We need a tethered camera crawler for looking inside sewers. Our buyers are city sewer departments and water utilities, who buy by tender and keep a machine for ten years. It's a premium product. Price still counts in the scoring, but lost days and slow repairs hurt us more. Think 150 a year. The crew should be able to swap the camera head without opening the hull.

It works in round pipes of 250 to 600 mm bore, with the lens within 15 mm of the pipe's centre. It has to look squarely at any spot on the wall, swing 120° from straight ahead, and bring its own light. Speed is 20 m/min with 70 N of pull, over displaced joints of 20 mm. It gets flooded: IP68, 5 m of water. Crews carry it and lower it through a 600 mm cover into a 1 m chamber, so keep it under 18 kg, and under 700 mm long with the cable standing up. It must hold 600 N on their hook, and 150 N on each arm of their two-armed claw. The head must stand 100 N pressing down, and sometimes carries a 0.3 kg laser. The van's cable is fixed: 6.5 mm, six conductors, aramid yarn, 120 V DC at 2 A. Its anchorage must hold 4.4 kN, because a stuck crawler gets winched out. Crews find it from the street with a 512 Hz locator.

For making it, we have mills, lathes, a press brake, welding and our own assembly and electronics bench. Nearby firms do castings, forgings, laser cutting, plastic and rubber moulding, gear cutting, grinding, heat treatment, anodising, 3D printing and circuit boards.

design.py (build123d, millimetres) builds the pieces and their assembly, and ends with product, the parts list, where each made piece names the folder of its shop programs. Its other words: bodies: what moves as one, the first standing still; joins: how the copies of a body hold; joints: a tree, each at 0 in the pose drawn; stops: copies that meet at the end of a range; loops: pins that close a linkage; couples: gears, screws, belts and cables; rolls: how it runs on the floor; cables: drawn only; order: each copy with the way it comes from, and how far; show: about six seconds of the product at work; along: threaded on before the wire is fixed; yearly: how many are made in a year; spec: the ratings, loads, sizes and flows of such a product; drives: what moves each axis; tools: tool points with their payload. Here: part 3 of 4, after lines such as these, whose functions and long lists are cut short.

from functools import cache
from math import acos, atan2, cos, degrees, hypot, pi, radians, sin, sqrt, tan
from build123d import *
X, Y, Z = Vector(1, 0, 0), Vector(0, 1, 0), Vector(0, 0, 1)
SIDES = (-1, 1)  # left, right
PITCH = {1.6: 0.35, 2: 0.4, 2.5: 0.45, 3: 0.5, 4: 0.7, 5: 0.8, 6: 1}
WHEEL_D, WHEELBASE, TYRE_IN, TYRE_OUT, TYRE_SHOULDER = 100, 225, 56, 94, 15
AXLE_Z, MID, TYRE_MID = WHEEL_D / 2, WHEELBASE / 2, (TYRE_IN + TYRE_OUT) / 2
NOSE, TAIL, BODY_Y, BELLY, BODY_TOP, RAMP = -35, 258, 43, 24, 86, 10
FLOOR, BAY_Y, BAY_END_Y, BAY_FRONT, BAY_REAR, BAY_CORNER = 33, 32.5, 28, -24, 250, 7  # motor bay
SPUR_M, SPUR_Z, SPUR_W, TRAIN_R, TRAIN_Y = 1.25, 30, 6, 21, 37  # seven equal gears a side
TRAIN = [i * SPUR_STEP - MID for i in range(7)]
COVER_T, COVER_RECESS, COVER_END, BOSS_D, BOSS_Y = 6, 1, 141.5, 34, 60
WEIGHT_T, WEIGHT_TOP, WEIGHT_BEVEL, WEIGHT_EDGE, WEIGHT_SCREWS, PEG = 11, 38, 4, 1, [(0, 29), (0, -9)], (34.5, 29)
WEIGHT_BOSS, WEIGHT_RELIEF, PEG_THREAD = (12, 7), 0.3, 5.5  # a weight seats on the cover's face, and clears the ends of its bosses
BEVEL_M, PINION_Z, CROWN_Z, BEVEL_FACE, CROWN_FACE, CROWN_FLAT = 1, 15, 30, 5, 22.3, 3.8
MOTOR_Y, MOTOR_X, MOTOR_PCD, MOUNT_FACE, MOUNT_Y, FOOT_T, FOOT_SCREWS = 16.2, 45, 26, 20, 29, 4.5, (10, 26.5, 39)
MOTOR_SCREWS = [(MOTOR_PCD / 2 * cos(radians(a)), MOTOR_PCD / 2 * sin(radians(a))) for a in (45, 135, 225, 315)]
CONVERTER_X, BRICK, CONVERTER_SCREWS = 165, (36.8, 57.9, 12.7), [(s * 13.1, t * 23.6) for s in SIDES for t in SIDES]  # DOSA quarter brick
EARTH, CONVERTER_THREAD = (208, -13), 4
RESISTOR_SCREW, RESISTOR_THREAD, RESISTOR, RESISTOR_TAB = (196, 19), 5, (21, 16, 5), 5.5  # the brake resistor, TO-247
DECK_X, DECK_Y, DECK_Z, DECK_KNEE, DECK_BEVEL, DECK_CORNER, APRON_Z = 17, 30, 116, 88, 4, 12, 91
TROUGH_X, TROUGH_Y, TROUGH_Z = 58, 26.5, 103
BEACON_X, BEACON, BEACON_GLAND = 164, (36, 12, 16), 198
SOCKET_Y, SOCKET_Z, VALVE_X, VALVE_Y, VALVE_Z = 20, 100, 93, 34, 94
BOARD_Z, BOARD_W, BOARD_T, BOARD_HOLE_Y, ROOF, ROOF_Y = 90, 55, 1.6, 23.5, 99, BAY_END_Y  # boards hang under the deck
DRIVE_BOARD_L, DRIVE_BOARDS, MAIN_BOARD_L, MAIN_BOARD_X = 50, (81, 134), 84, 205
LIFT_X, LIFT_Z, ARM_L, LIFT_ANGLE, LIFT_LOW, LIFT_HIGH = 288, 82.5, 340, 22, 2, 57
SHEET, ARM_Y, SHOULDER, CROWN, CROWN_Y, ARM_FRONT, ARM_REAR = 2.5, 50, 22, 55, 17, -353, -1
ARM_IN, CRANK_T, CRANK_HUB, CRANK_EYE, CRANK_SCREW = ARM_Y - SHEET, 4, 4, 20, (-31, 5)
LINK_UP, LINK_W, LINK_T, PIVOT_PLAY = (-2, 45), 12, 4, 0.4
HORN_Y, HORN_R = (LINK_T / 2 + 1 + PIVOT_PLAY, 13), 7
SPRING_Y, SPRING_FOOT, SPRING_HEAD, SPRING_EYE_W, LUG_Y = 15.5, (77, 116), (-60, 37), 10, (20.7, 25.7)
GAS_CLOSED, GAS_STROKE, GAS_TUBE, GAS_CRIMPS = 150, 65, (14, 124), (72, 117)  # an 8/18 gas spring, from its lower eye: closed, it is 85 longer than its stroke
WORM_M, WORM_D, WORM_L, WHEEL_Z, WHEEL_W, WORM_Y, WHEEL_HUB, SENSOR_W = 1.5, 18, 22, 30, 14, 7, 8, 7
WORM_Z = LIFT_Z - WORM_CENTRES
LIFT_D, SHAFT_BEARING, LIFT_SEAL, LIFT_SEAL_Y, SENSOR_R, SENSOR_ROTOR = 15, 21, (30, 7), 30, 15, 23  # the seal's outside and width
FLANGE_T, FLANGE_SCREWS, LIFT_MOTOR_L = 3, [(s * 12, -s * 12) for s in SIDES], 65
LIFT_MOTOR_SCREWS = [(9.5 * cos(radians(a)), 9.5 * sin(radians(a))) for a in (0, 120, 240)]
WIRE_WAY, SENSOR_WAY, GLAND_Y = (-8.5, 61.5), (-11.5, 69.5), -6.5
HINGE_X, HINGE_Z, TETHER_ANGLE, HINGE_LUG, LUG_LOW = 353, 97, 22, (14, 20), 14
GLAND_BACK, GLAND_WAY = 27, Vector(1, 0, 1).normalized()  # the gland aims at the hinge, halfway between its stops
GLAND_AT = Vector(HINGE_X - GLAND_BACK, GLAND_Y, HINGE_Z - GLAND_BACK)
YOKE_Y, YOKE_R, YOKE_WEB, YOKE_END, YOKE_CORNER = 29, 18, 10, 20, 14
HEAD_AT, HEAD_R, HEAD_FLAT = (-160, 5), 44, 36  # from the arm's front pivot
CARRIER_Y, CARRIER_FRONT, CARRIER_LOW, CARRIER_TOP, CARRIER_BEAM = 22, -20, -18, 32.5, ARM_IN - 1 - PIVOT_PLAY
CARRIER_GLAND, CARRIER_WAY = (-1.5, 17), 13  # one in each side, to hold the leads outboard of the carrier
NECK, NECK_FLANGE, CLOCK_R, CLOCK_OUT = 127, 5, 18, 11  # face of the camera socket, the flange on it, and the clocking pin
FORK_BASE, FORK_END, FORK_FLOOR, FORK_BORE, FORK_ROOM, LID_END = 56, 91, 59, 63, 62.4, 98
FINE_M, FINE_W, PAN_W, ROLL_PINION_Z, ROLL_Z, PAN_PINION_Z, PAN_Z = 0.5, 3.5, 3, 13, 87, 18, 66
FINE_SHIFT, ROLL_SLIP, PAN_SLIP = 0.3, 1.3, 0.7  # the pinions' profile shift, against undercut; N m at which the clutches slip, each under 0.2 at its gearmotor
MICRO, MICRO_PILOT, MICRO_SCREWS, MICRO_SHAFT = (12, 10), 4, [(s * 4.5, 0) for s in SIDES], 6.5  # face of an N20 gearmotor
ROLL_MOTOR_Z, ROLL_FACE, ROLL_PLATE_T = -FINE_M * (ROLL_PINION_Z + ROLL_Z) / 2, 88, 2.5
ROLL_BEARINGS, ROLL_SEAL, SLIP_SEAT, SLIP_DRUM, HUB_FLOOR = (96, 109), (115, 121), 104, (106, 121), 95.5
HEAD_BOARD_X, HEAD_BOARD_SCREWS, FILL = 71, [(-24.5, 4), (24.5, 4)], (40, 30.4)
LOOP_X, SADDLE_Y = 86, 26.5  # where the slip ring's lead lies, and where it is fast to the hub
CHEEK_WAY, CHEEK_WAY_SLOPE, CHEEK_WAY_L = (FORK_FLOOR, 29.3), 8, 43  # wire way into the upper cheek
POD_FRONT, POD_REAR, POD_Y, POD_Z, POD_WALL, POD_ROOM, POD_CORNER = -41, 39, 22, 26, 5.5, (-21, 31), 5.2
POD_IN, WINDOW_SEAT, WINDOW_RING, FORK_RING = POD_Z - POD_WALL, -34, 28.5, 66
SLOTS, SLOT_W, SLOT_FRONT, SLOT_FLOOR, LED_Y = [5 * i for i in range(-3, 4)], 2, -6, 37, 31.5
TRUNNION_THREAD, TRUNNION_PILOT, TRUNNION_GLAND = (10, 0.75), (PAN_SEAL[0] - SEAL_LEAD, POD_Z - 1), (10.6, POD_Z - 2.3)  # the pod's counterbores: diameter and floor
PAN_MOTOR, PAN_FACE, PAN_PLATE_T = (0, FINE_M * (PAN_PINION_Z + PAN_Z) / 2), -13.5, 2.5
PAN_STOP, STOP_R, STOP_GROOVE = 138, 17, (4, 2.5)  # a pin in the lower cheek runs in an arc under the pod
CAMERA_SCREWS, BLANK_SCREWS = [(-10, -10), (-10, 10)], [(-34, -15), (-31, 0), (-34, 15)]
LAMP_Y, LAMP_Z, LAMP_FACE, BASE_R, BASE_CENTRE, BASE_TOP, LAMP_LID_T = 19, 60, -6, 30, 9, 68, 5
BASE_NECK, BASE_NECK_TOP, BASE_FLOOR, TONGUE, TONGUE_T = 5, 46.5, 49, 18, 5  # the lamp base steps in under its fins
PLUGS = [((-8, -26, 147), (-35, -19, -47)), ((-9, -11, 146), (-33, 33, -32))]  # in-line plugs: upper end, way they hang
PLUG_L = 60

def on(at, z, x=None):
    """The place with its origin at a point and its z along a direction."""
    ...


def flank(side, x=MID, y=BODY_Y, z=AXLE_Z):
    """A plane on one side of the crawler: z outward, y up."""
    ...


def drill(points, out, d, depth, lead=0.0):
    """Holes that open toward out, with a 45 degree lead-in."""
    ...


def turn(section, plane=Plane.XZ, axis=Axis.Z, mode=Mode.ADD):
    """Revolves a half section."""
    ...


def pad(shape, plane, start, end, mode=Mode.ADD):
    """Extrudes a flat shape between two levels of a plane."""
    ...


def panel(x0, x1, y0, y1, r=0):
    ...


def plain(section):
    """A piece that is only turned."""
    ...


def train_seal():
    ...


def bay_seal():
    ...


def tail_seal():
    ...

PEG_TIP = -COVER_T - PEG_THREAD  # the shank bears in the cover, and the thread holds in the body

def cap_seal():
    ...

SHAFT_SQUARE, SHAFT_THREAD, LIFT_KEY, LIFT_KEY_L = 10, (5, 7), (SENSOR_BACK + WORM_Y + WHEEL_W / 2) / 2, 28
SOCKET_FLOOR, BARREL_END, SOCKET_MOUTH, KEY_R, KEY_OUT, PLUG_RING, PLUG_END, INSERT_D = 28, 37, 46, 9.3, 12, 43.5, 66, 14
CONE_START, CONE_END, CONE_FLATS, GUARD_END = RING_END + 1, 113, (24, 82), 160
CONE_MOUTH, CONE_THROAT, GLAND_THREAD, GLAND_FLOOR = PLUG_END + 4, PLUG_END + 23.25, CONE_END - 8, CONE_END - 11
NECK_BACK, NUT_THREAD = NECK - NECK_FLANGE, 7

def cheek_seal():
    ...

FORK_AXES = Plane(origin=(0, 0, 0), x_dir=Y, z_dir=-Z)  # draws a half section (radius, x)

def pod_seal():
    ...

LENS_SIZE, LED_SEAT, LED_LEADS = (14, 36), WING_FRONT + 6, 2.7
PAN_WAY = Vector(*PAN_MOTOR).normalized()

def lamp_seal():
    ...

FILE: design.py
@cache
def make_beacon():
    """It lies in the open trough: inside the hull, the aluminium would short its field."""
    with BuildPart() as part:
        pad(panel(-BEACON[1] / 2, BEACON[1] / 2, 0, BEACON[2], 2), Plane.YZ, -BEACON[0] / 2, BEACON[0] / 2)
    return part.part


@cache
def make_zoom_block():
    with BuildPart() as part:
        pad(panel(-15.5, 15.5, -15, 15, 2), Plane.YZ, -20, 17)
        turn([(0, -32), (20, -32), (23, -33), (26, -33, 0.4), (26, -20), (0, -20)], FORK_AXES, Axis.X)
        with Locations(*[(x, y, 15) for x, y in CAMERA_SCREWS]):
            Cylinder(3, POD_IN - 15, align=(Align.CENTER, Align.CENTER, Align.MIN))
        drill([(x, y, POD_IN) for x, y in CAMERA_SCREWS], Z, 2.5, 7)
    return part.part


@cache
def make_disc(d, thickness):
    return plain([(0, 0), (d, 0, 0.2), (d, thickness, 0.2), (0, thickness)])


@cache
def make_bulb():
    return plain([(0, 5), (10, 5), (10, 16), (20, 22), (22.6, 27), (25, 27), (25, 29), (21, 29), (17, 23), (7, 19), (5, 19), (5, 25, 1.5), (0, 25)])


@cache
def make_slip_ring():
    """The capsule shuts in the rotor's drum."""
    return plain([(6.1, SLIP_SEAT), (12.5, SLIP_SEAT), (12.5, 123.5), (0, 123.5), (0, SLIP_DRUM[1]), (8.1, SLIP_DRUM[1]), (8.1, SLIP_DRUM[0]), (6.1, SLIP_DRUM[0])])


@cache
def make_slip_rotor():
    return plain([(0, 98), (6, 98), (6, SLIP_DRUM[0]), (8, SLIP_DRUM[0]), (8, SLIP_DRUM[1]), (0, SLIP_DRUM[1])])


@cache
def make_pin_insert():
    return plain([(0, NECK + 8), (19.96, NECK + 8), (19.96, NECK + 18), (12, NECK + 18), (12, NECK + 24, 0.5), (0, NECK + 24)])


@cache
def make_socket_insert():
    return plain([(12.1, NECK + 19, 0.4), (19.96, NECK + 19), (19.96, NECK + 26), (0, NECK + 26), (0, NECK + 24.2), (12.1, NECK + 24.2)])


@cache
def make_tether_pins():
    return plain([(0, YOKE_END), (INSERT_D - 0.04, YOKE_END), (INSERT_D - 0.04, SOCKET_FLOOR), (9, SOCKET_FLOOR), (9, SOCKET_FLOOR + 5, 0.5), (0, SOCKET_FLOOR + 5)])


@cache
def make_tether_sockets():
    return plain([(9.1, SOCKET_FLOOR + 0.2, 0.4), (INSERT_D - 0.04, SOCKET_FLOOR + 0.2), (INSERT_D - 0.04, 40), (0, 40), (0, SOCKET_FLOOR + 5.2), (9.1, SOCKET_FLOOR + 5.2)])


# ================================================================ where things stand
ARM = Pos(LIFT_X, 0, LIFT_Z) * Rot(0, LIFT_ANGLE, 0)
LINK = Pos(LINK_UP[0], 0, LINK_UP[1]) * ARM
CARRIER = Pos((ARM * Pos(-ARM_L, 0, 0)).position)
HEAD = CARRIER * Pos(HEAD_AT[0], 0, HEAD_AT[1])
ROLL = HEAD * on((0, 0, 0), X, Z)
TETHER = Pos(HINGE_X, 0, HINGE_Z) * Rot(0, -TETHER_ANGLE, 0)
TAIL_PIECE = TETHER * on((0, 0, 0), X, Z)
WORM_AT = on((LIFT_X, WORM_Y, WORM_Z), X, Z)
FLANGE_AT = on((TAIL, WORM_Y, WORM_Z), X, Z)
LIFT_MOTOR_AT = FLANGE_AT * Pos(0, 0, -FLANGE_T)
TAIL_GLAND = on(GLAND_AT, GLAND_WAY, Y)
CARRIER_GLANDS = [CARRIER * on((CARRIER_GLAND[0], s * CARRIER_Y, CARRIER_GLAND[1]), s * Y, X) for s in SIDES]
SHAFT = on((LIFT_X, 0, LIFT_Z), Y, -Z)
AXLES = [on((x, 0, AXLE_Z), s * Y, X) for s in SIDES for x in (0, WHEELBASE)]  # front left, rear left, front right, rear right
IDLERS = [on((MID + x, s * TRAIN_Y, AXLE_Z), s * Y, X) * Rot(0, 0, i % 2 * 180 / SPUR_Z) for s in SIDES for i, x in enumerate(TRAIN[1:-1], 1)]
PINIONS = [on((0, s * MOTOR_Y, AXLE_Z), X, s * Y) for s in SIDES]
MOTORS = [on((MOTOR_X, s * MOTOR_Y, AXLE_Z), -X, s * Y) for s in SIDES]
COVERS = [Location(flank(s)) for s in SIDES]
SPRING_FEET = [Vector(SPRING_FOOT[0], s * SPRING_Y, SPRING_FOOT[1]) for s in SIDES]
SPRING_HEADS = [(ARM * Pos(SPRING_HEAD[0], s * SPRING_Y, SPRING_HEAD[1])).position for s in SIDES]
SPRING_WAY, ROD_OUT = (SPRING_HEADS[0] - SPRING_FEET[0]).normalized(), (SPRING_HEADS[0] - SPRING_FEET[0]).length - GAS_CLOSED
LUGS = [ARM * Location(flank(s, SPRING_HEAD[0], 0, SPRING_HEAD[1])) for s in SIDES]
PIVOTS = [CARRIER * on((0, s * CARRIER_BEAM, 0), s * Y, X) for s in SIDES] + [LINK * on((x, HORN_Y[0], 0), -Y, X) for x in (0, -ARM_L)]
TRUNNIONS = [HEAD, HEAD * Rot(180, 0, 0)]  # upper, lower
WINGS = [HEAD * Rot(180, 0, 0), HEAD]
LAMPS = [HEAD * on((LAMP_FACE, s * LAMP_Y, LAMP_Z), -X, Z) for s in SIDES]
HEAD_MOTORS = [HEAD * on((ROLL_FACE, 0, ROLL_MOTOR_Z), X, Y), HEAD * on((*PAN_MOTOR, PAN_FACE), -Z, X)]  # roll, pan
HEAD_SHAFTS = [HEAD * on((ROLL_FACE, 0, ROLL_MOTOR_Z), X, Z),
               HEAD * on((*PAN_MOTOR, PAN_FACE), -Z, PAN_WAY) * Rot(0, 0, (180 - PAN_WAY.get_angle(X) * PAN_Z) / PAN_PINION_Z)]
PAN_STEM_AT = TRUNNIONS[1]

HANGING = [on(at, way) for at, way in PLUGS]
SOCKETS = [on((DECK_X, s * SOCKET_Y, SOCKET_Z), -X, Z) for s in SIDES]
UNDER_DECK = [on((x, 0, BOARD_Z), -Z, X) for x in (*DRIVE_BOARDS, MAIN_BOARD_X)]
HEAD_BOARD = HEAD * on((HEAD_BOARD_X, 0, 0), X, Y)
LIFT_MOTOR = (22, LIFT_MOTOR_L, (11.98, 2), 6, tuple(LIFT_MOTOR_SCREWS), 2)
DRIVE_MOTOR = (32, 96, (18.98, 3), 6, tuple(MOTOR_SCREWS), 3)


def lifted(z):
    return Pos(0, 0, z)


# ================================================================ wiring
# Plugs of the boards, in each board's own x and y.
MAIN_PLUGS = {"supply": (-35, 2), "tether": (38, 3), "lift": (-22, -23), "beacon": (-10, -23), "angle": (-1, -23), "right": (9, -23), "head": (-6, 23.5), "left": (8, 23), "camera": (18, 23),
              "brake": (-28, 22.5)}
DRIVE_PLUGS = {"supply": (-7, -23), "motor": (0, 23), "signal": (7, -23)}
HEAD_PLUGS = {"slip ring": (0, 21), "roll": (-14, -7), "pod": (1, -7), "lamps": (16, -7)}
PLUG_H = BOARD_T + 6


def spot(body, place, at, way):
    """A point of a cable, given in the frame of a place."""
    point = (place * Pos(at)).position
    return [body, list(point), list(((place * Pos(Vector(at) + Vector(way))).position - point).normalized())]


def fixed(at, way):
    return spot("frame", Pos(), at, way)


def plug(board_at, at, sense, body="frame"):
    """A cable's end in a board's plug; sense 1 leaves it, -1 enters it."""
    return spot(body, board_at, (*at, PLUG_H), (0, 0, sense))


def coil(body, start, end, turns, r, phase):
    """The turns of a coiled lead."""
    place, length = on(start, Vector(end) - Vector(start), (Vector(end) - Vector(start)).cross(Y)), (Vector(end) - Vector(start)).length
    angles = [(i / (4 * turns), radians(phase + 90 * i)) for i in range(round(4 * turns) + 1)]
    return [spot(body, place, (r * cos(a), r * sin(a), length * f), (-r * sin(a), r * cos(a), length / (2 * pi * turns))) for f, a in angles]


def cable(d, *points, finish="black rubber"):
    return {"d": d, "finish": finish, "through": list(points)}


def laid(start, *points):
    """Points in the body, each heading from the one before to the one after; the first and the last are ends of a cable."""
    places = [Vector(start[1]), *[Vector(p) for p in points[:-1]], Vector(points[-1][1])]
    return [start, *[fixed(b, (b - a).normalized() + (c - b).normalized()) for a, b, c in zip(places, places[1:], places[2:])], points[-1]]


def in_head(at, way, body="fork"):
    return spot(body, HEAD, at, way)


LEFT_BOARD, RIGHT_BOARD, MAIN_BOARD = UNDER_DECK
CONVERTER_TOP, MOTOR_END = FLOOR + BRICK[2], MOTOR_X + DRIVE_MOTOR[1]
WAY_UP = (-cos(radians(CHEEK_WAY_SLOPE)), 0, sin(radians(CHEEK_WAY_SLOPE)))
BREAKOUT = (240, -13, 58)  # the tether's jacket ends here

# Rails. The van sends isolated 120 V DC, 2 A, down the tether; the stop buttons at desk and reel cut it, and so every drive.
#   The pigtail parts in the body: supply to the converter, screen to the earth lug and to both shells of the connector, CAN and video pairs to the main board's clamps and line driver.
#   24 V, 8 A: the converter feeds both drive boards (3 A each) and the main board (2 A); each has its fuse.
#     Hauled back by its tether, the crawler's wheel motors feed this rail. From 26.5 V a chopper on the main board, which lives on the rail ahead of the board's fuse,
#     puts up to 70 W into the brake resistor: "brake" plug.
#   12 V, 3 A: the main board's step-down converter feeds the head through a 3.5 A fuse, the right coiled lead and the slip ring, two 2 A ways to each pole.
#     The controller reads that current, and above 3.2 A shuts the converter off until it is reset. On the head board the lamps have a 2 A fuse and the pod one of 1 A.
#   5 V, 0.1 A: a regulator on each board feeds its logic and the sensors.
# Wheel motors and their Hall sensors: "motor" plug of each drive board; shorted windings brake.
# Lift motor and encoder: "lift" plug of the main board; the worm is its brake. Absolute sensor of the lift: "angle" plug. Beacon: "beacon" plug.
#   The lift's bridge is limited to 1.2 A, which is 22 N m; the controller reads the current, and stops the lift after 0.2 s above the rated 0.83 A.
# A gravity sensor on the main board reads the chassis' roll and pitch, for the tip-over warning and the pipe's fall.
# Roll motor: "roll" plug of the head board; that board's gravity sensor, less the chassis' roll, gives the joint's angle. Halogen lamps: "lamps" plug.
# Zoom block, pan motor with encoder and both LED boards: "pod" plug; the pan finds its zero on its stop. Video returns by the left coiled lead.
# Panel sockets and in-line plugs. Right: ground on 1 and 2, 12 V on 3 and 4, CAN on 5 and 6. Left: the video pair on 1 and 2, its screen on 5, the rest empty. Swapped leads power nothing.
# Each lead from the tub to the lid has a loop, so that it is plugged in with the lid held 80 above the tub; so has the slip ring's, for the neck held 80 off the fork.
# Leads that pass a drilling are threaded with their contacts crimped on, and get their housings afterwards.
CABLES = [
    cable(6.5, spot("tether", TETHER, (CONE_MOUTH + 8, 0, 0), X), spot("tether", TETHER, (GUARD_END, 0, 0), X), spot("tether", TETHER, (GUARD_END + 33, 0, -1), (1, 0, -0.08))),
    cable(4, spot("tether", TETHER, (CONE_MOUTH + 8, 0, 0), -X), spot("tether", TETHER, (40, 0, 0), -X)),
    cable(4, spot("tether", TETHER, (YOKE_END, 0, 0), -X), *[spot("frame", TAIL_GLAND, (0, 0, z), -Z) for z in (9, -5)], fixed((313, WIRE_WAY[0] + 0.5, WIRE_WAY[1] - 0.5), -X),
          *laid(fixed((TAIL, *WIRE_WAY), -X), BREAKOUT, (212, -21, 45), fixed((CONVERTER_X + BRICK[0] / 2, -18, FLOOR + 6), -X))),
    cable(2, *laid(fixed(BREAKOUT, (-1, 0, -0.6)), (231, -12, 46), fixed((EARTH[0] + 13, EARTH[1], FLOOR + 1.8), -X)), finish="#7fa61e plastic"),
    cable(2.5, *laid(fixed(BREAKOUT, -X), (205, -20, 58), (193, -13, 60), (205, -7, 64), (232, -4, 68), plug(MAIN_BOARD, MAIN_PLUGS["tether"], -1))),
    cable(3, fixed((CONVERTER_X + 8, -8, CONVERTER_TOP), Z), *coil("frame", (170, -13, 56), (170, -13, 68), 1.25, 11, 180), plug(MAIN_BOARD, MAIN_PLUGS["supply"], -1)),
    cable(3, fixed((CONVERTER_X + 8, 8, CONVERTER_TOP), Z), *coil("frame", (163, 16, 55), (163, 16, 64), 1, 11, 180), fixed((140, 27, 69), -X), plug(RIGHT_BOARD, DRIVE_PLUGS["supply"], -1)),
    cable(3, *laid(fixed((CONVERTER_X - 13, 0, CONVERTER_TOP), Z), (138, 0, 65), (70, 0, 66), (50, 10, 69), (58, 23, 70), plug(LEFT_BOARD, DRIVE_PLUGS["supply"], -1))),
    cable(3, *laid(fixed((MOTOR_END, -MOTOR_Y - 8, AXLE_Z + 3), X), (MOTOR_END + 10, -28, 61), (MOTOR_END - 2, -29, 68), (104, -29.5, 68), (66, -29, 67), (52, -22, 69), (64, -17, 70), plug(LEFT_BOARD, DRIVE_PLUGS["motor"], -1))),
    cable(3, *laid(fixed((MOTOR_END, MOTOR_Y - 8, AXLE_Z + 3), X), (MOTOR_END + 9, 7, 62), (MOTOR_END - 2, 8, 69), (106, 8, 69), (96, -5, 69), (108, -20, 69), plug(RIGHT_BOARD, DRIVE_PLUGS["motor"], -1))),
    cable(2.5, *laid(fixed((TAIL - FLANGE_T - LIFT_MOTOR_L, WORM_Y, WORM_Z + 4), -X), (182, 7, 61), (192, 7, 67), (226, 9, 66), (235, 17, 65), (224, 24, 64), (194, 24, 67), plug(MAIN_BOARD, MAIN_PLUGS["lift"], -1))),
    cable(2.5, *laid(fixed((RESISTOR_SCREW[0] + RESISTOR[0] - RESISTOR_TAB, RESISTOR_SCREW[1], FLOOR + 2.5), X), (228, 22, 37), (238, 23, 46), (228, 23, 55), (194, 22, 54), (184, 8, 50), (187, -12, 50), (180, -26, 56), (177, -27, 66),
                     plug(MAIN_BOARD, MAIN_PLUGS["brake"], -1))),
    cable(2, *laid(fixed((LIFT_X - SENSOR_R, *SENSOR_WAY), -X), (TAIL + 4, *SENSOR_WAY), (TAIL - 4, *SENSOR_WAY), (195, -3, 71), (184, 6, 72), (194, 17, 72), plug(MAIN_BOARD, MAIN_PLUGS["angle"], -1))),
    cable(2, *laid(plug(MAIN_BOARD, MAIN_PLUGS["left"], 1), (200, -27, 70), (160, -24, 73), (104, 16, 73), plug(LEFT_BOARD, DRIVE_PLUGS["signal"], -1))),
    cable(2, *laid(plug(MAIN_BOARD, MAIN_PLUGS["right"], 1), (202, 27, 71), (156, 28, 73), plug(RIGHT_BOARD, DRIVE_PLUGS["signal"], -1))),
    cable(3, fixed((BEACON_X + BEACON[0] / 2, 0, TROUGH_Z + 12), (1, 0, 0.6)), *[fixed((BEACON_GLAND, 0, TROUGH_Z + z), -Z) for z in (9, -6)], fixed((BEACON_GLAND - 9, 0, ROOF - 7), -X),
          fixed((168, 0, ROOF - 4), -X), *laid(fixed((161, 0, BOARD_Z - 1), -Z), (168, 10, 75), (184, 17, 75), plug(MAIN_BOARD, MAIN_PLUGS["beacon"], -1))),
    *[cable(3, *laid(plug(MAIN_BOARD, MAIN_PLUGS[name], 1), (184, s * 3 - 17, 74), (120, s * 5 - 6, 74), (62, s * 8, 74), (44, s * 15, 86), fixed((DECK_X + 8, s * SOCKET_Y, SOCKET_Z), -X)))
      for s, name in zip(SIDES, ("camera", "head"))],
    cable(3, spot("frame", SOCKETS[0], (0, 0, 38), Z), *coil("frame", (-47, -27, 99), (-52, -38, 77), 4, 9, 150), spot("left plug", HANGING[0], (0, 0, PLUG_L + 4), -Z), spot("left plug", HANGING[0], (0, 0, PLUG_L - 3), -Z)),
    cable(3, spot("frame", SOCKETS[1], (0, 0, 38), Z), *coil("frame", (-41, 20, 96), (-60, 10, 102), 3, 9, 90), spot("right plug", HANGING[1], (0, 0, PLUG_L + 4), -Z), spot("right plug", HANGING[1], (0, 0, PLUG_L - 3), -Z)),
    *[cable(3, spot(body, hang, (0, 0, 3), -Z), *coil("carrier", start, end, 2, 9, 0), spot("carrier", CARRIER, (14, s * 36, 2), (-0.2, s * 0.3, 1)), spot("carrier", gland, (0, 0, 9), -Z),
            spot("carrier", gland, (0, 0, -12), -Z), spot("carrier", CARRIER, (-6, s * 2, HEAD_AT[1] + 4), (-1, 0, -0.6)))
      for s, body, hang, start, end, gland in zip(SIDES, ("left plug", "right plug"), HANGING, ((-10, -22, 162), (0, -4, 160)), ((-13, -18, 174), (2, -4, 174)), CARRIER_GLANDS)],
    cable(4, in_head((NECK + 8, 0, 0), -X, "carrier"), in_head((123.5, 0, 0), -X, "carrier")),
    cable(2.5, in_head((98, 0, 0), -X), in_head((LOOP_X + 8, 0, 0), -X), in_head((LOOP_X, 5, 6), (0, 0.65, 0.75)), in_head((LOOP_X, 17, 12.5), Y), *[in_head((LOOP_X, SADDLE_Y, z), -Z) for z in (3, -3)],
          *[in_head((LOOP_X, y, -10.5), -Y) for y in (19, -15)], in_head((LOOP_X, -SADDLE_Y, 2), Z), in_head((LOOP_X, -8, 21), Y), plug(HEAD_BOARD, HEAD_PLUGS["slip ring"], -1, "fork")),
    *[cable(1, plug(HEAD_BOARD, (HEAD_PLUGS["roll"][0] + s * 0.6, HEAD_PLUGS["roll"][1]), 1, "fork"), in_head((83 - s * 0.6, -8, -7), Y), in_head((76, s * 0.6, -16), (-1, 0, -0.4)),
            in_head((63, s * 2, ROLL_MOTOR_Z + MICRO[1] / 2), (-0.5, 0, -1)), finish=finish) for s, finish in zip(SIDES, ("black plastic", "red plastic"))],
    # The pod's lead is a bundle of loose, fine-stranded wires; a turn over the zoom block winds and unwinds with the pan
    cable(2.5, plug(HEAD_BOARD, HEAD_PLUGS["pod"], 1, "fork"), in_head((82, 6, 4), Z), in_head((82, 4, 17), Z), in_head((72, -1, 27.5), WAY_UP), in_head((CHEEK_WAY[0], -0.8, CHEEK_WAY[1]), WAY_UP),
          in_head((28, -0.8, 33.7), WAY_UP), in_head((16, -0.5, 39.3), (-1, 0, 0.6)), in_head((7, 0, 41), (-1, 0, -0.1)), in_head((-1, 0, 33), -Z), in_head((0, 0, POD_IN + 1), -Z),
          *[in_head((8.5 * cos(a), 8.5 * sin(a), 17.5), (-sin(a), cos(a), 0), "pod") for a in (pi / 2, pi, 3 * pi / 2)], in_head((19, -7, 17.5), X, "pod"), in_head((27, -6, 8), -Z, "pod"), in_head((17, -5, -2), -X, "pod")),
    cable(1.5, plug(HEAD_BOARD, HEAD_PLUGS["lamps"], 1, "fork"), in_head((80, 13, 2), Z), in_head((80, 8, 19), (0, -0.4, 1)), in_head((70, 1.4, 27.7), WAY_UP), in_head((CHEEK_WAY[0], 1.3, CHEEK_WAY[1]), WAY_UP),
          in_head((28, 1.3, 33.7), WAY_UP), in_head((23, 2, 40), Z), in_head((23, 2, BASE_FLOOR), Z), in_head((20, 13, LAMP_Z - 2), (-0.5, 1, 0.3)), in_head((6, LAMP_Y, LAMP_Z - 1), -X), in_head((LAMP_FACE - 5, LAMP_Y, LAMP_Z - 1), -X)),
    cable(1.5, in_head((LAMP_FACE - 5, LAMP_Y, LAMP_Z + 1), X), in_head((4, LAMP_Y, LAMP_Z + 1), X), in_head((15, 9, LAMP_Z + 2), -Y), in_head((15, -9, LAMP_Z + 2), -Y),
          in_head((4, -LAMP_Y, LAMP_Z + 1), -X), in_head((LAMP_FACE - 5, -LAMP_Y, LAMP_Z + 1), -X)),
    cable(2.5, in_head((17, 8, 5), X, "pod"), in_head((24, 16, 5), Y, "pod"), in_head((PAN_MOTOR[0] + MICRO[0] / 2, PAN_MOTOR[1], 14), -X, "pod")),
    *[cable(1.5, in_head((-9, s * 15.5, 0), s * Y, "pod"), in_head((-16, s * (LED_Y - LED_LEADS), 0), -X, "pod"), in_head((LED_SEAT, s * (LED_Y - LED_LEADS), 0), -X, "pod")) for s in SIDES],
]


# ================================================================ the product
def copies(name, *numbers):
    return [f"{name}-{n}" for n in numbers]


def every(name, count):
    return copies(name, *range(1, count + 1))


def one(*names):
    return [f"{name}-1" for name in names]


def thread(male, d, pitch, start, end):
    return {"male": male, "d": d, "pitch": pitch, "from": list(start), "to": list(end)}


def on_axis(male, d, pitch, start, end):
    return thread(male, d, pitch, (0, 0, start), (0, 0, end))


def made(folder, material, finish, *threads):
    return {"folder": folder, "material": material, "finish": finish, **({"threads": list(threads)} if threads else {})}


def bought(name, finish, material, grams, *threads):
    return {"bought": name, "finish": finish, "material": material, "grams": grams, **({"threads": list(threads)} if threads else {})}


def standard(name):
    return {"bought": name, "finish": "stainless steel"}


def sealing(head, d, length):
    """A screw that passes a pressure wall."""
    return bought(f"self-sealing {head} screw M{d:g} x {length}, with an O-ring under its head", BRIGHT, STAINLESS, round(0.0055 * d * d * (length + 2 * d), 1), on_axis(True, d, PITCH[d], -length, -0.62 * d * (head != "cap")))


def rubber(name):
    return {"bought": name, "finish": "black rubber", "material": "rubber NBR"}


def cord(path, size):
    """Cut and joined to the length of its groove."""
    return rubber(f"endless NBR sealing cord {size:g} x {path().face().outer_wire().length:.0f}")


def put(names, way=None, travel=30, path=None):
    names = [names] if isinstance(names, str) else names
    return {"put": names, **({"path": [list(p) for p in path]} if path else {"from": list(way), "travel": travel} if way is not None else {})}


def group(name, *steps):
    return {"group": name, "steps": list(steps)}


def bearing(name, *numbers):
    return copies(f"{name} inner", *numbers) + copies(f"{name} outer", *numbers)


def toward(place, way=Z):
    """A direction of a place, in the product's frame."""
    return (place * Pos(way)).position - place.position


def hinge(name, carrier, at, axis, moves=None, **more):
    return {"name": name, "type": "hinge", "on": carrier, "moves": moves or name, "at": list(at), "axis": list(axis), **more}


ALU, STAINLESS, SHEET_STEEL, BRASS, GEAR_STEEL = "aluminium 6061-T6", "stainless steel 316", "stainless steel 304", "brass C360", "case-hardening steel 16MnCr5"
SHAFT_STEEL = "stainless steel 420"
OLIVE, SILVER, DARK, BRIGHT = "#77735f anodised aluminium", "#b4b5ab anodised aluminium", "#2e2f2d anodised aluminium", "stainless steel"
WHEELS, HANDS = ("left front wheel", "left rear wheel", "right front wheel", "right rear wheel"), ("left", "right")
IDLER_NAMES = [f"{hand} idler {i}" for hand in HANDS for i in range(1, 6)]
DRIVE_UNIT = "brushless gear motor 32 mm, 24 V 60 W, planetary 42:1, with Hall sensors"
LIFT_UNIT = "gear motor 22 mm, 24 V 20 W, planetary 157:1, 1.2 N m and 1.9 N m for a short time, with encoder and two flats on its shaft"
PAN_UNIT, ROLL_UNIT = (f"N20 metal gear motor, 12 V 2 W, 380:1, 0.2 N m, shaft 3 x {MICRO_SHAFT}{more}" for more in (", with encoder", ""))
SENSOR_UNIT, THRUST_UNIT = "absolute hollow-shaft encoder, magnetic, bore 15 with keyway, 5 V", "angular-contact ball bearing 7000 A, 10 x 26 x 8"
GAS_UNIT, SLIP_UNIT, BEVEL_SET = "gas spring 8/18, stroke 65, 215 between the eyes, 100 N, stainless", "capsule slip ring 12.5 mm, 12 ways, 2 A", "module 1, 20 degrees, hardened"

PIECES = {
    "Body": made("body", ALU, OLIVE, *[thread(False, 5, 0.8, *[(MID - PEG[0], s * y, AXLE_Z + PEG[1]) for y in (BODY_Y, BODY_Y - PEG_THREAD - 1)]) for s in SIDES]),
    "Side cover": made("side_cover", ALU, OLIVE),
    "Left weight": made("left_weight", BRASS, "#77735f brass"), "Right weight": made("right_weight", BRASS, "#77735f brass"),
    "Lowering peg": made("lowering_peg", STAINLESS, BRIGHT, on_axis(True, 5, 0.8, PEG_TIP, -COVER_T)),
    "Lift base": made("lift_base", ALU, OLIVE), "Motor mount": made("motor_mount", ALU, "aluminium"),
    "Front axle": made("front_axle", SHAFT_STEEL, BRIGHT), "Rear axle": made("rear_axle", SHAFT_STEEL, BRIGHT),
    "Axle gear": made("axle_gear", GEAR_STEEL, "steel"), "Idler gear": made("idler_gear", GEAR_STEEL, "steel"),
    "Hub": made("hub", STAINLESS, BRIGHT), "Tyre": made("tyre", "rubber NR", "black rubber"),
    "Pivot block": made("pivot_block", ALU, DARK),
    "Gear cap": made("gear_cap", ALU, DARK, thread(False, 6, 1, *[(LIFT_X + LINK_UP[0], y, LIFT_Z + LINK_UP[1]) for y in HORN_Y])),
    "Worm": made("worm", "alloy steel 42CrMo4", "steel"), "Worm wheel": bought("throated worm wheel, module 1.5, 30 teeth, right hand, for a single-start worm of 18, bore 15 with keyway", "bronze", "phosphor bronze", 206),
    "Lift shaft": made("lift_shaft", SHAFT_STEEL, BRIGHT), "Wheel spacer": made("wheel_spacer", STAINLESS, BRIGHT), "Lift crank": made("lift_crank", SHEET_STEEL, BRIGHT),
    "Arm": made("arm", SHEET_STEEL, BRIGHT), "Arm eye": {**rubber("grommet 13 x 22 for 2.5 mm sheet"), "finish": "dark grey rubber"}, "Level link": made("level_link", SHEET_STEEL, BRIGHT),
    "Pivot pin": made("pivot_pin", STAINLESS, BRIGHT, on_axis(True, 6, 1, -9, -1.6)),
    "Spring block": made("spring_block", "phosphor bronze", "#b98268 bronze"), "Spring lug": made("spring_lug", SHEET_STEEL, BRIGHT), "Spring stud": made("spring_stud", STAINLESS, BRIGHT),
    "Tether yoke": made("tether_yoke", ALU, DARK, thread(False, 26, 1.5, (YOKE_END, 0, 0), (YOKE_WEB, 0, 0)),
                        *[thread(False, 10, 1.5, (0, s * YOKE_Y, 0), (0, s * (HINGE_LUG[1] + 0.2), 0)) for s in SIDES]),
    "Hinge pin": made("hinge_pin", SHAFT_STEEL, "blackened steel", on_axis(True, 10, 1.5, HINGE_LUG[1] + 0.2, YOKE_Y)),
    "Tether barrel": made("tether_barrel", STAINLESS, BRIGHT, on_axis(True, 26, 1.5, YOKE_WEB + 0.5, YOKE_END - 2.5), on_axis(True, 30, 1.5, BARREL_END + 2.5, SOCKET_MOUTH)),
    "Tether ring": made("tether_ring", BRASS, "brass", on_axis(False, 30, 1.5, BARREL_END + 0.5, SOCKET_MOUTH)),
    "Tether cone": made("tether_cone", STAINLESS, BRIGHT, on_axis(False, 24, 1.5, CONE_START, CONE_MOUTH - 3), on_axis(False, 14, 1.5, CONE_END, GLAND_THREAD)),
    "Tether wedge": made("tether_wedge", BRASS, "brass"), "Bail": made("bail", "stainless spring steel 301", BRIGHT),
    "Carrier": made("carrier", ALU, DARK, thread(False, 6, 1, *[(LINK_UP[0], y, LINK_UP[1]) for y in HORN_Y]),
                    *[thread(False, 6, 1, (0, s * CARRIER_BEAM, 0), (0, s * (CARRIER_BEAM - 10), 0)) for s in SIDES]),
    "Latch block": made("latch_block", ALU, SILVER),
    "Camera socket": made("camera_socket", STAINLESS, BRIGHT, on_axis(True, 45, 1.5, NECK, NECK + 10)),
    "Coupling nut": made("coupling_nut", ALU, DARK, on_axis(False, 45, 1.5, NECK - 1, NECK + NUT_THREAD)),
    "Roll spigot": made("roll_spigot", SHAFT_STEEL, BRIGHT), "Roll hub": made("roll_hub", ALU, SILVER), "Roll gear": made("roll_gear", BRASS, "brass"),
    "Roll pinion": made("roll_pinion", STAINLESS, BRIGHT), "Pan pinion": made("pan_pinion", STAINLESS, BRIGHT),
    "Roll motor plate": made("roll_motor_plate", SHEET_STEEL, BRIGHT), "Fork": made("fork", ALU, SILVER),
    "Trunnion": made("trunnion", SHAFT_STEEL, BRIGHT, on_axis(True, *TRUNNION_THREAD, POD_IN, TRUNNION_GLAND[1])),
    "Pan stem": made("pan_stem", STAINLESS, BRIGHT), "Pan gear": made("pan_gear", BRASS, "brass"),
    "Pod": made("pod", ALU, SILVER, thread(False, 36, 1, (POD_FRONT, 0, 0), (POD_FRONT + 5, 0, 0)), *[on_axis(False, *TRUNNION_THREAD, s * TRUNNION_GLAND[1], s * POD_IN) for s in SIDES]),
    "Pan bracket": made("pan_bracket", ALU, "aluminium"), "Lamp wing": made("lamp_wing", ALU, SILVER), "Lamp lens": made("lamp_lens", "acrylic", "clear"),
    "Window bezel": made("window_bezel", STAINLESS, BRIGHT, on_axis(True, 36, 1, 0, 4.5)),
    "Lamp base": made("lamp_base", ALU, SILVER, *[thread(False, 12, 1, (LAMP_FACE, s * LAMP_Y, LAMP_Z), (LAMP_FACE + 8, s * LAMP_Y, LAMP_Z)) for s in SIDES]),
    "Lamp lid": made("lamp_lid", ALU, SILVER), "Lamp barrel": made("lamp_barrel", ALU, SILVER, on_axis(True, 12, 1, -7, -1.6), on_axis(True, 31, 1, 19, 29)),
    "Lamp bezel": made("lamp_bezel", ALU, SILVER, on_axis(False, 31, 1, 17, 27)),
    "Main board": made("main_board", "FR4", "green"), "Drive board": made("drive_board", "FR4", "green"), "Head board": made("head_board", "FR4", "green"), "LED board": made("led_board", "FR4", "white"),
    "Lift motor flange": made("lift_motor_flange", ALU, "aluminium"), "Link pin": made("link_pin", STAINLESS, BRIGHT, on_axis(True, 6, 1, -9, -1.6)),
    "Tether plug": made("tether_plug", STAINLESS, BRIGHT, on_axis(True, 24, 1.5, CONE_START, PLUG_END)), "Pan gear hub": made("pan_gear_hub", STAINLESS, BRIGHT),
    "Crank pin": made("crank_pin", STAINLESS, BRIGHT, on_axis(False, 4, 0.7, 0, SHEET + CRANK_T)),

    **{name: standard(size) for name, size in {
        "Cover screw": "ISO10642 M3x12", "Weight screw": "ISO10642 M5x10", "Wheel screw": "ISO4762 M6x12", "Mount screw": "ISO4762 M4x10", "Motor screw": "ISO4762 M3x30", "Nose screw": "ISO10642 M3x6",
        "Converter screw": "ISO4762 M3x16", "Lid screw": "ISO4762 M4x12", "Apron screw": "ISO10642 M4x12", "Board screw": "ISO4762 M3x6", "Spring block screw": "ISO4762 M4x12",
        "Pivot block screw": "ISO4762 M5x40", "Cap screw": "ISO10642 M3x10", "Flange screw": "ISO4762 M3x8", "Lift motor screw": "ISO10642 M2x6", "Crank screw": "ISO4762 M4x6", "Spring pin screw": "ISO4026 M4x6",
        "Latch block screw": "ISO10642 M3x12", "Socket screw": "ISO4762 M5x6", "Roll hub screw": "ISO10642 M3x12", "Earth screw": "ISO4762 M4x6",
        "Roll plate screw": "ISO4762 M2.5x6", "Head board screw": "ISO4762 M2.5x6", "Stem screw": "ISO10642 M2.5x8",
        "Blanking screw": "ISO10642 M2.5x6", "Wing screw": "ISO4762 M2.5x12", "Pan bracket screw": "ISO4762 M2.5x10", "Resistor screw": "ISO4762 M3x10",
        "Idler pin": "ISO2338 6x14", "Spring pin": "ISO2338 6x50", "Pivot block dowel": "ISO2338 4x10", "Clocking pin": "ISO2338 3x16", "Pan bracket dowel": "ISO2338 2.5x8",
        "Bail pin": "ISO2338 2.5x12", "Tether key": "ISO2338 2.5x18", "Roll plate dowel": "ISO2338 2.5x6", "Pan stop pin": "ISO2338 3x14", "Stud clip": "DIN6799 5", "Pan clip": "DIN6799 4"}.items()},
    **{f"{name} {ring}": standard(f"BEARING {size}") for name, size in (("Axle bearing", 6001), ("Pinion bearing", 6801), ("Lift bearing", 6902), ("Roll bearing", 6803), ("Pan bearing", 6802))
       for ring in ("inner", "outer")},
    **{f"{name} {ring}": bought(THRUST_UNIT, "steel", "bearing steel 100Cr6", grams) for name in ("Worm bearing", "Worm end bearing") for ring, grams in (("inner", 6), ("outer", 13))},
    **{name: rubber(size) for name, size in {
        "Block ring": "ORING 5x1.5", "Spigot ring": "ORING 27.5x1.5", "Fork ring": "ORING 66x1.5", "Trunnion ring": "ORING 9x1", "Stem ring": "ORING 27x1", "Window ring": "ORING 28.5x1.5",
        "Plug ring": "ORING 19.5x1.5"}.items()},
    **{name: rubber(f"NBR radial shaft seal {size}, two sealing lips back to back") for name, size in (("Axle seal", "15 x 24 x 7"), ("Lift seal", "15 x 30 x 7"), ("Roll seal", "20 x 28 x 6"), ("Pan seal", "16 x 22 x 5"))},
    "Side seal": cord(train_seal, 1.5), "Lid seal": cord(bay_seal, 1.5), "Tail seal": cord(tail_seal, 1.5), "Cap seal": cord(cap_seal, 1.5),
    "Cheek seal": cord(cheek_seal, 1.5), "Lamp lid seal": cord(lamp_seal, 1.5), "Wing seal": cord(pod_seal, 1),
    "Arm screw": bought("socket shoulder screw M5, shoulder 6 x 2.5", BRIGHT, SHEET_STEEL, 4.2, on_axis(True, 5, 0.8, -SHAFT_THREAD[1], 0)),
    "Head motor screw": bought("countersunk screw M1.6 x 4", BRIGHT, SHEET_STEEL, 0.1, on_axis(True, 1.6, 0.35, -4, -1)),
    "Beacon gland": bought("cable gland M8, IP68", "#2d6f96 plastic", "PA6", 1.5, on_axis(True, 8, 1.25, 0, -6)),
    "Roll clutch": bought(f"tolerance ring 14 x 15.5 x 4.5, slips at {ROLL_SLIP} N m", BRIGHT, SHEET_STEEL, 0.4), "Pan clutch": bought(f"tolerance ring 14 x 15.5 x 3, slips at {PAN_SLIP} N m", BRIGHT, SHEET_STEEL, 0.3),
    "Fill screw": sealing("cap", 3, 5), "Camera screw": sealing("countersunk", 2.5, 10), "Lamp lid screw": sealing("countersunk", 3, 40),
    "Latch plunger": bought("ball plunger M6 x 8, 15 N", BRIGHT, STAINLESS, 1.3, on_axis(True, 6, 1, 0, 8)), "Earth lug": bought("ring terminal M4, for 1.5 mm2", "tin", "copper", 0.9),
    **{name: bought(f"silicone sleeving 5.5 x 0.6, {length} long", "grey rubber", "silicone", 0.2) for name, length in (("Trunnion sleeve", 17), ("Lamp sleeve", 11))},
    "Earth washer": bought("toothed lock washer DIN 6797 A 4.3", BRIGHT, SHEET_STEEL, 0.1),
    **{name: {**bought(f"circlip DIN 471 {d} x 1", "blackened steel", "spring steel", grams), "flexible": True}
       for name, d, grams in (("Front axle clip", 10, 0.3), ("Rear axle clip", 12, 0.5), ("Lift clip", 15, 0.7), ("Roll clip", 14, 0.6))},
    "Lamp gasket": bought("flat silicone gasket 23.5 x 29.5 x 1", "grey rubber", "silicone", 0.3),
    "Wheel washer": bought("thick washer DIN 7349 6.4 x 17 x 3", BRIGHT, SHEET_STEEL, 4.6),
    "Gear key": bought("parallel key DIN 6885 B 4 x 4 x 6", "steel", "steel C45", 0.8), "Wheel key": bought("parallel key DIN 6885 A 4 x 4 x 12", BRIGHT, STAINLESS, 1.4),
    "Lift key": bought("parallel key DIN 6885 A 5 x 5 x 28", "steel", "steel C45", 5.3),
    "Idler bush": bought("sintered bronze bush 6 x 9 x 6", "bronze", "sintered bronze", 1.5), "Pivot bush": bought("flanged polymer bush 8 x 10 x 3.5", "dark grey plastic", "acetal (POM)", 0.3),
    "Link bush": bought("flanged polymer bush 8 x 10 x 5", "dark grey plastic", "acetal (POM)", 0.4),
    "Bevel wheel": bought(f"bevel gear 30 teeth, {BEVEL_SET}, bore 10 with two flats", "steel", GEAR_STEEL, 24),
    "Bevel pinion": bought(f"bevel gear 15 teeth, {BEVEL_SET}, long hub ground to 12 m5, bore 6 with a flat", "steel", GEAR_STEEL, 22),
    "Drive motor": bought(DRIVE_UNIT, "steel", "steel C45", 450, *[thread(False, 3, 0.5, (x, y, 0), (x, y, -7)) for x, y in MOTOR_SCREWS]), "Drive motor shaft": bought(DRIVE_UNIT, "steel", "steel C45", 5.5),
    "Lift motor": bought(LIFT_UNIT, "steel", "steel C45", 150, *[thread(False, 2, 0.4, (x, y, 0), (x, y, -5)) for x, y in LIFT_MOTOR_SCREWS]), "Lift motor shaft": bought(LIFT_UNIT, "steel", "steel C45", 3.8),
    **{name: bought(unit, "steel", "steel C45", grams, *[thread(False, 1.6, 0.35, (x, y, 0), (x, y, -2.5)) for x, y in MICRO_SCREWS]) for name, unit, grams in (("Head motor", PAN_UNIT, 11), ("Roll motor", ROLL_UNIT, 9.5))},
    "Head motor shaft": bought(PAN_UNIT, "steel", "steel C45", 0.6), "Roll motor shaft": bought(ROLL_UNIT, "steel", "steel C45", 0.6),
    "Angle sensor": bought(SENSOR_UNIT, "black plastic", "PBT-GF30", 5), "Angle sensor rotor": bought(SENSOR_UNIT, "black plastic", "PBT-GF30", 3),
    "Gas spring": bought(GAS_UNIT, "#b98268 copper", STAINLESS, 96), "Gas spring rod": bought(GAS_UNIT, "chrome", STAINLESS, 56),
    "Slip ring": bought(SLIP_UNIT, "black plastic", "PBT-GF30", 6), "Slip ring rotor": bought(SLIP_UNIT, "black plastic", "PBT-GF30", 2),
    "Converter": bought("DC/DC converter, quarter brick, 120 V to 24 V 200 W, with fuse and input filter", "aluminium", ALU, 75), "Beacon": bought("potted locating coil 512 Hz, 24 V 1 W", "#a8322a plastic", "PA6", 25),
    "Brake resistor": bought("thick-film power resistor 10 ohms, TO-247, with an isolated back", "black plastic", "PPS-GF40", 3.5),
    "Lead saddle": bought("wire saddle 6 x 6 x 12.5, for bonding", "white plastic", "PA6", 0.4),
    "Zoom block": bought("10x zoom camera block, 12 V 3 W", "black plastic", "PC", 70, *[thread(False, 2.5, 0.45, (x, y, POD_IN), (x, y, POD_IN - 7)) for x, y in CAMERA_SCREWS]),
    "Window": bought("coated glass disc 34.8 x 3", "clear", "glass", 7), "Lamp glass": bought("borosilicate glass disc 29.6 x 2", "clear", "glass", 3.2),
    "Bulb": bought("halogen reflector bulb MR8, 12 V 10 W, with holder", "#ffe2a0 glass", "glass", 9),
    "Gland": bought("cable gland M8, IP68", "chrome", BRASS, 5, on_axis(True, 8, 1.25, 0, -6)), "Fill valve": bought("nitrogen fill valve M5", BRIGHT, STAINLESS, 2, on_axis(True, 5, 0.8, 0, -5)),
    "Panel socket": bought("sealed panel socket M12, 6 ways, 4 A", BRIGHT, STAINLESS, 12, on_axis(True, 12, 1, 0, -8), on_axis(True, 10, 0.75, 3, 11)),
    "Lead plug": bought("sealed cable plug, 6 ways, 4 A", BRIGHT, STAINLESS, 22, on_axis(False, 10, 0.75, 3, 11.5)),
    "In-line plug": bought("sealed in-line connector, mated, 6 ways, 4 A", BRIGHT, STAINLESS, 30),
    "Pin insert": bought("connector insert 20 mm, 12 pins", "black plastic", "PBT-GF30", 6), "Socket insert": bought("connector insert 20 mm, 12 sockets", "black plastic", "PBT-GF30", 4),
    "Tether pins": bought("connector insert 14 mm, 7 pins, 250 V 5 A", "black plastic", "PBT-GF30", 3), "Tether sockets": bought("connector insert 14 mm, 7 sockets, 250 V 5 A", "black plastic", "PBT-GF30", 3),
    "Bend guard": bought("cable gland M14 x 1.5 with ribbed bend guard, for 6.5 mm cable", BRIGHT, SHEET_STEEL, 40, on_axis(True, 14, 1.5, CONE_END, CONE_END - 6.5)),
}

BODIES = {
    "frame": one("Body"),
    **{wheel: [f"{name}-{i}" for name in ("Axle gear", "Gear key", "Wheel key", "Hub", "Tyre", "Wheel washer", "Wheel screw")] + copies("Axle bearing inner", i, i + 4)
       + [f"{name}-{(i + 1) // 2}" for name in (("Front axle", "Front axle clip", "Bevel wheel") if i % 2 else ("Rear axle", "Rear axle clip"))] for i, wheel in enumerate(WHEELS, 1)},
    **{name: [f"Idler gear-{i}", f"Idler bush-{i}"] for i, name in enumerate(IDLER_NAMES, 1)},
    **{f"{hand} {name}": [f"{piece}-{i}" for piece in pieces] for i, hand in enumerate(HANDS, 1)
       for name, pieces in (("pinion", ("Drive motor shaft", "Bevel pinion", "Pinion bearing inner")), ("spring", ("Gas spring",)), ("rod", ("Gas spring rod",)), ("plug", ("In-line plug",)))},
    "worm": one("Worm", "Worm bearing inner", "Worm end bearing inner", "Lift motor shaft"),
    "arm": one("Arm", "Lift shaft", "Worm wheel", "Angle sensor rotor", "Lift key", "Wheel spacer")
    + [c for name in ("Lift bearing inner", "Lift clip", "Lift crank", "Arm screw", "Crank pin", "Crank screw", "Arm eye", "Spring lug", "Spring stud", "Stud clip", "Pivot bush") for c in every(name, 2)],
    "link": one("Level link") + every("Link bush", 2),
    "carrier": one("Carrier", "Latch block", "Latch plunger", "Camera socket", "Clocking pin", "Socket insert", "Pin insert", "Coupling nut", "Roll spigot", "Slip ring", "Roll clutch", "Roll gear", "Roll clip")
    + ["Link pin-2"] + copies("Gland", 2, 3) + [c for name in ("Pivot pin", "Latch block screw", "Socket screw", "Spigot ring", "Roll bearing inner") for c in every(name, 2)],
    "fork": one("Fork", "Roll hub", "Roll seal", "Slip ring rotor", "Lead saddle", "Fork ring", "Fill screw", "Roll motor plate", "Roll motor", "Head board", "Pan stem", "Stem ring", "Pan gear hub", "Pan clutch", "Pan gear", "Pan clip",
                "Pan stop pin", "Lamp base", "Cheek seal", "Lamp lid seal", "Lamp lid") + ["Fill valve-3"] + every("Roll hub screw", 4) + every("Stem screw", 3)
    + [c for name in ("Roll bearing outer", "Roll plate dowel", "Roll plate screw", "Head motor screw", "Head board screw", "Pan bearing outer", "Pan seal",
                      "Lamp lid screw", "Lamp barrel", "Lamp sleeve", "Bulb", "Lamp gasket", "Lamp glass", "Lamp bezel")
       for c in every(name, 2)],
    "pod": one("Pod", "Trunnion sleeve", "Pan bracket", "Zoom block", "Window ring", "Window", "Window bezel", "Head motor") + copies("Head motor screw", 3, 4) + every("Wing screw", 8) + every("Blanking screw", 3)
    + [c for name in ("Trunnion", "Trunnion ring", "Pan bearing inner", "Pan bracket screw", "Pan bracket dowel", "Camera screw", "Lamp wing", "Wing seal", "LED board", "Lamp lens") for c in every(name, 2)],
    "roll pinion": one("Roll motor shaft", "Roll pinion"), "pan pinion": one("Head motor shaft", "Pan pinion"),
    "tether": one("Tether yoke", "Bail", "Tether barrel", "Tether key", "Tether pins", "Tether plug", "Plug ring", "Tether sockets", "Tether ring", "Tether cone", "Tether wedge", "Bend guard")
    + every("Hinge pin", 2) + every("Bail pin", 2),
}

AXLE_COPIES = ["Front axle-1", "Rear axle-1", "Front axle-2", "Rear axle-2"]

# Every screw and both trunnions go in with medium threadlocker. "glue" on a thread is threadlocker or thread sealant, and on a pinion retaining compound
JOINS = [
    *[join for i, axle in enumerate(AXLE_COPIES, 1) for cover in [f"Side cover-{(i + 1) // 2}"] for join in (
        [f"Axle bearing inner-{i}", axle, "press"], [f"Axle bearing inner-{i + 4}", axle, "press"], [f"Axle bearing outer-{i + 4}", cover, "press"],
        [f"Axle seal-{i}", cover, "press"], [f"Tyre-{i}", f"Hub-{i}", "overmould"])],
    *[join for i in range(1, 11) for join in ([f"Idler bush-{i}", f"Idler gear-{i}", "press"], [f"Idler pin-{i}", "Body-1", "press"])],
    *[[f"{piece}-{i}", holder.format(i), how] for i in (1, 2) for piece, holder, how in (
        ("Pivot block dowel", "Body-1", "press"), ("Lift bearing outer", "Pivot block-1", "press"), ("Lift bearing inner", "Lift shaft-1", "press"), ("Lift seal", "Pivot block-1", "press"),
        ("Pivot bush", "Arm-1", "press"), ("Link bush", "Level link-1", "press"), ("Pinion bearing outer", "Motor mount-1", "press"), ("Pinion bearing inner", "Bevel pinion-{}", "press"),
        ("Crank pin", "Lift crank-{}", "press"), ("Bail pin", "Tether yoke-1", "press"), ("Roll plate dowel", "Fork-1", "press"),
        ("Arm eye", "Arm-1", "snap"), ("Spring lug", "Arm-1", "weld"), ("Spring stud", "Spring lug-{}", "weld"), ("Roll bearing outer", "Roll hub-1", "press"),
        ("Roll bearing inner", "Roll spigot-1", "press"), ("Pan bearing inner", "Trunnion-{}", "press"),
        ("LED board", "Lamp wing-{}", "glue"), ("Lamp lens", "Lamp wing-{}", "glue"), ("Hinge pin", "Tether yoke-1", "glue"), ("Pivot pin", "Carrier-1", "glue"),
        ("Pan seal", "Fork-1", "press"), ("Pan bracket dowel", "Pod-1", "press"), ("Lamp barrel", "Lamp base-1", "glue"), ("Lamp sleeve", "Lamp barrel-{}", "press"))],  # lugs and studs are TIG welded
    ["Link pin-1", "Gear cap-1", "glue"], ["Link pin-2", "Carrier-1", "glue"],
    ["Roll pinion-1", "Roll motor shaft-1", "glue"], ["Pan pinion-1", "Head motor shaft-1", "glue"],
    *[[*one(piece, holder), how] for piece, holder, how in (
        ("Tether barrel", "Tether yoke", "glue"), ("Trunnion sleeve", "Trunnion", "press"), ("Beacon", "Lift base", "glue"), ("Worm bearing inner", "Worm", "press"), ("Worm end bearing inner", "Worm", "press"),
        ("Camera socket", "Carrier", "glue"), ("Clocking pin", "Roll spigot", "press"), ("Socket insert", "Camera socket", "glue"), ("Pan stop pin", "Fork", "press"),
        ("Tether key", "Tether barrel", "press"), ("Tether pins", "Tether barrel", "glue"), ("Tether sockets", "Tether plug", "glue"), ("Tether cone", "Tether plug", "glue"),
        ("Roll clutch", "Roll spigot", "press"), ("Roll clutch", "Roll gear", "press"), ("Pan clutch", "Pan gear hub", "press"), ("Pan clutch", "Pan gear", "press"),
        ("Pin insert", "Roll spigot", "glue"), ("Slip ring", "Roll spigot", "glue"), ("Roll seal", "Roll hub", "press"), ("Lead saddle", "Roll hub", "glue"))],
]

LIFT_RANGE = [LIFT_LOW - LIFT_ANGLE, LIFT_HIGH - LIFT_ANGLE]
JOINTS = [
    *[hinge(wheel, "frame", at.position + toward(at) * TRAIN_Y, Y) for wheel, at in zip(WHEELS, AXLES)],
    *[hinge(name, "frame", at.position, Y) for name, at in zip(IDLER_NAMES, IDLERS)],
    *[hinge(f"{hand} pinion", "frame", at.position, X) for hand, at in zip(HANDS, MOTORS)],
    hinge("lift", "frame", ARM.position, Y, "arm", range=LIFT_RANGE),
    hinge("worm", "frame", WORM_AT.position, X),
    hinge("level", "arm", CARRIER.position, Y, "carrier"),
    hinge("link", "frame", LINK.position, Y),
    *[hinge(f"{hand} spring", "frame", at, Y) for hand, at in zip(HANDS, SPRING_FEET)],
    *[{"name": f"{hand} rod", "type": "slide", "on": f"{hand} spring", "moves": f"{hand} rod", "at": list(at), "axis": list(SPRING_WAY), "range": [-ROD_OUT, GAS_STROKE - ROD_OUT]} for hand, at in zip(HANDS, SPRING_FEET)],
    hinge("camera roll", "carrier", ROLL.position + X * LID_END, X, "fork"),
    hinge("roll pinion", "fork", HEAD_MOTORS[0].position, X),
    hinge("pan", "fork", HEAD.position, Z, "pod", range=[3 - PAN_STOP, PAN_STOP - 3]),  # the controller turns back just short of the stops
    hinge("pan pinion", "pod", HEAD_MOTORS[1].position, Z),
    hinge("tether", "frame", TETHER.position, -Y, range=[-TETHER_ANGLE, 90 - TETHER_ANGLE], slack=True),
    *[{**hinge(f"{hand} plug", "carrier", at, Y, slack=True), "type": "ball"} for hand, (at, way) in zip(HANDS, PLUGS)],
]

COUPLES = [
    *[{"follows": joints[k + 1], "drive": joints[k], "ratio": -1, "between": [gears[k + 1], gears[k]]} for i in (0, 1) for k in range(6)
      for joints, gears in [([WHEELS[2 * i], *IDLER_NAMES[5 * i:5 * i + 5], WHEELS[2 * i + 1]], [f"Axle gear-{2 * i + 1}", *copies("Idler gear", *range(5 * i + 1, 5 * i + 6)), f"Axle gear-{2 * i + 2}"])]],
    *[{"follows": f"{hand} pinion", "drive": f"{hand} front wheel", "ratio": -s * CROWN_Z / PINION_Z, "between": [f"Bevel pinion-{i}", f"Bevel wheel-{i}"]} for i, s, hand in zip((1, 2), SIDES, HANDS)],
    {"follows": "worm", "drive": "lift", "ratio": WHEEL_Z, "between": one("Worm", "Worm wheel")},
    {"follows": "roll pinion", "drive": "camera roll", "ratio": ROLL_Z / ROLL_PINION_Z, "between": one("Roll pinion", "Roll gear")},
    {"follows": "pan pinion", "drive": "pan", "ratio": PAN_Z / PAN_PINION_Z, "between": ["Pan pinion-1", "Pan gear-1"]},
]


def flank_steps(i, s):
    """One side of the chassis: idlers into the body, then the cover with both axles."""
    out, pair, idlers = s * Y, (2 * i - 1, 2 * i), range(5 * i - 4, 5 * i + 1)
    return [
        put(copies("Idler pin", *idlers), out),
        *[step for k in idlers for step in (group(f"idler {k}", put(f"Idler gear-{k}"), put(f"Idler bush-{k}", out)), put(f"@idler {k}", out))],
        put(f"Side seal-{i}", out),
        group(f"cover {i}", put(f"Side cover-{i}"), *[put(bearing("Axle bearing", k + 4), -out) for k in pair], put(copies("Axle seal", *pair), out), put([f"Front axle-{i}", f"Rear axle-{i}"], out, 70),
              put(copies("Gear key", *pair), path=[X * 6, -out * 40]), put(copies("Axle gear", *pair), -out, 40), *[put(bearing("Axle bearing", k), -out) for k in pair]),
        put(f"@cover {i}", out, 50), put(copies("Cover screw", *range(16 * i - 15, 16 * i + 1)), out),
        put(f"Bevel wheel-{i}", path=[-out * 12, Z * 70]), put([f"Front axle clip-{i}", f"Rear axle clip-{i}"], path=[-out * 12, Z * 70]),
        put(f"{HANDS[i - 1].title()} weight-1", out), put(copies("Weight screw", *pair), out), put(f"Lowering peg-{i}", out),
    ]


def both(steps):
    """The steps for the left and for the right."""
    return [step for i, s in zip((1, 2), SIDES) for step in steps(i, s)]


UP_ARM, ALONG_TETHER = toward(ARM), toward(TAIL_PIECE)
ORDER = [
    put("Body-1"), *both(flank_steps), put(every("Nose screw", 2), -X),
    # Each pinion takes its bearing on the bench, and a sleeve on the outer ring presses both into the bare mount; the gearmotors then slide in
    group("motors", put("Motor mount-1"), *both(lambda i, s: [group(f"pinion {i}", put(f"Bevel pinion-{i}"), put(bearing("Pinion bearing", i), X)), put(f"@pinion {i}", -X, 40)]),
          *both(lambda i, s: [put([f"Drive motor-{i}", f"Drive motor shaft-{i}"], X)]), put(every("Motor screw", 8), -X, 40)),
    put("@motors", path=[X * 14, Z * 70]), put(every("Mount screw", 3), Z, 70), *[put(name, Z, 70) for name in one("Earth lug", "Earth washer", "Earth screw", "Brake resistor", "Resistor screw", "Converter")],
    put(every("Converter screw", 4), Z, 70),
    group("gearbox", put("Pivot block-1"),
          group("worm", put("Worm-1"), put(bearing("Worm bearing", 1), -X), put(bearing("Worm end bearing", 1), X)), put("@worm", -X, 60),
          group("lift drive", put("Lift motor flange-1"), put(one("Lift motor", "Lift motor shaft"), -X), put(every("Lift motor screw", 3), X)),
          put("@lift drive", -X), put(every("Flange screw", 2), -X, 80), put("Worm wheel-1", Z, 60), put(one("Angle sensor", "Angle sensor rotor"), Z, 60),
          group("shaft", put("Lift shaft-1"), put("Lift key-1", -Z)), put("@shaft", -Y, 100), put("Wheel spacer-1", Y, 50),
          *both(lambda i, s: [put(bearing("Lift bearing", i), s * Y), put(f"Lift clip-{i}", s * Y), put(f"Lift seal-{i}", s * Y)]),
          put("Gland-1", GLAND_WAY, 70), put("Cap seal-1", Z), put("Gear cap-1", Z), put(every("Cap screw", 6), Z), put("Tail seal-1", -X, 80)),
    put(every("Pivot block dowel", 2), X), put("@gearbox", X, 80), put(every("Pivot block screw", 4), X, 60),
    group("lid", put("Lift base-1"), put(every("Block ring", 2), Z), put("Spring block-1", Z), put(every("Spring block screw", 2), -Z), *both(lambda i, s: [put(f"Fill valve-{i}", s * Y)]), put(every("Panel socket", 2), -X, 70),
          put(one("Beacon", "Beacon gland"), Z),
          put(every("Drive board", 2) + one("Main board"), -Z), put(every("Board screw", 12), -Z)),
    put("Lid seal-1", Z), put("@lid", Z, 70), put(every("Lid screw", 10) + every("Apron screw", 4), Z, 50), put(every("Lead plug", 2), -X),
    *both(lambda i, s: [put(f"Lift crank-{i}", s * Y)]),
    group("link", put("Level link-1"), put(every("Link bush", 2), Y)), put("@link", -Y), put("Link pin-1", -Y),
    group("arm", put("Arm-1"), *both(lambda i, s: [group(f"lug {i}", put(f"Spring lug-{i}"), put(f"Spring stud-{i}", -s * Y)), put(f"@lug {i}", -UP_ARM, 70)]),
          *both(lambda i, s: [put(f"Arm eye-{i}", toward(ARM, (0, s, 1))), put(f"Pivot bush-{i}", -s * Y, 10)]),
          *both(lambda i, s: [put([f"Gas spring-{i}", f"Gas spring rod-{i}"], path=[-s * Y * 12.3, -UP_ARM * 80])]), put(every("Stud clip", 2), -UP_ARM, 70)),
    # The arm is swung up on its two screws until the gas springs are slack, and so stands while their pin goes in and the cranks are pinned
    put("@arm", path=[X * 20, Z * 150]), *both(lambda i, s: [put(f"Arm screw-{i}", s * Y)]), put("Spring pin-1", -Y, 70), put("Spring pin screw-1", path=[X * 7, Z * 18, -Y * 70]),
    *both(lambda i, s: [put([f"Crank pin-{i}", f"Crank screw-{i}"], s * Y)]),
    group("carrier", put("Carrier-1"), put("Camera socket-1", -X), *both(lambda i, s: [put(f"Socket screw-{i}", s * Y)]), put("Socket insert-1", -X, 40), *both(lambda i, s: [put(f"Gland-{i + 1}", s * Y)])),
    put("@carrier", -X, 60), *both(lambda i, s: [put(f"Pivot pin-{i}", s * Y)]), put("Link pin-2", path=[-Y * 15, -X * 20, Z * 40]),
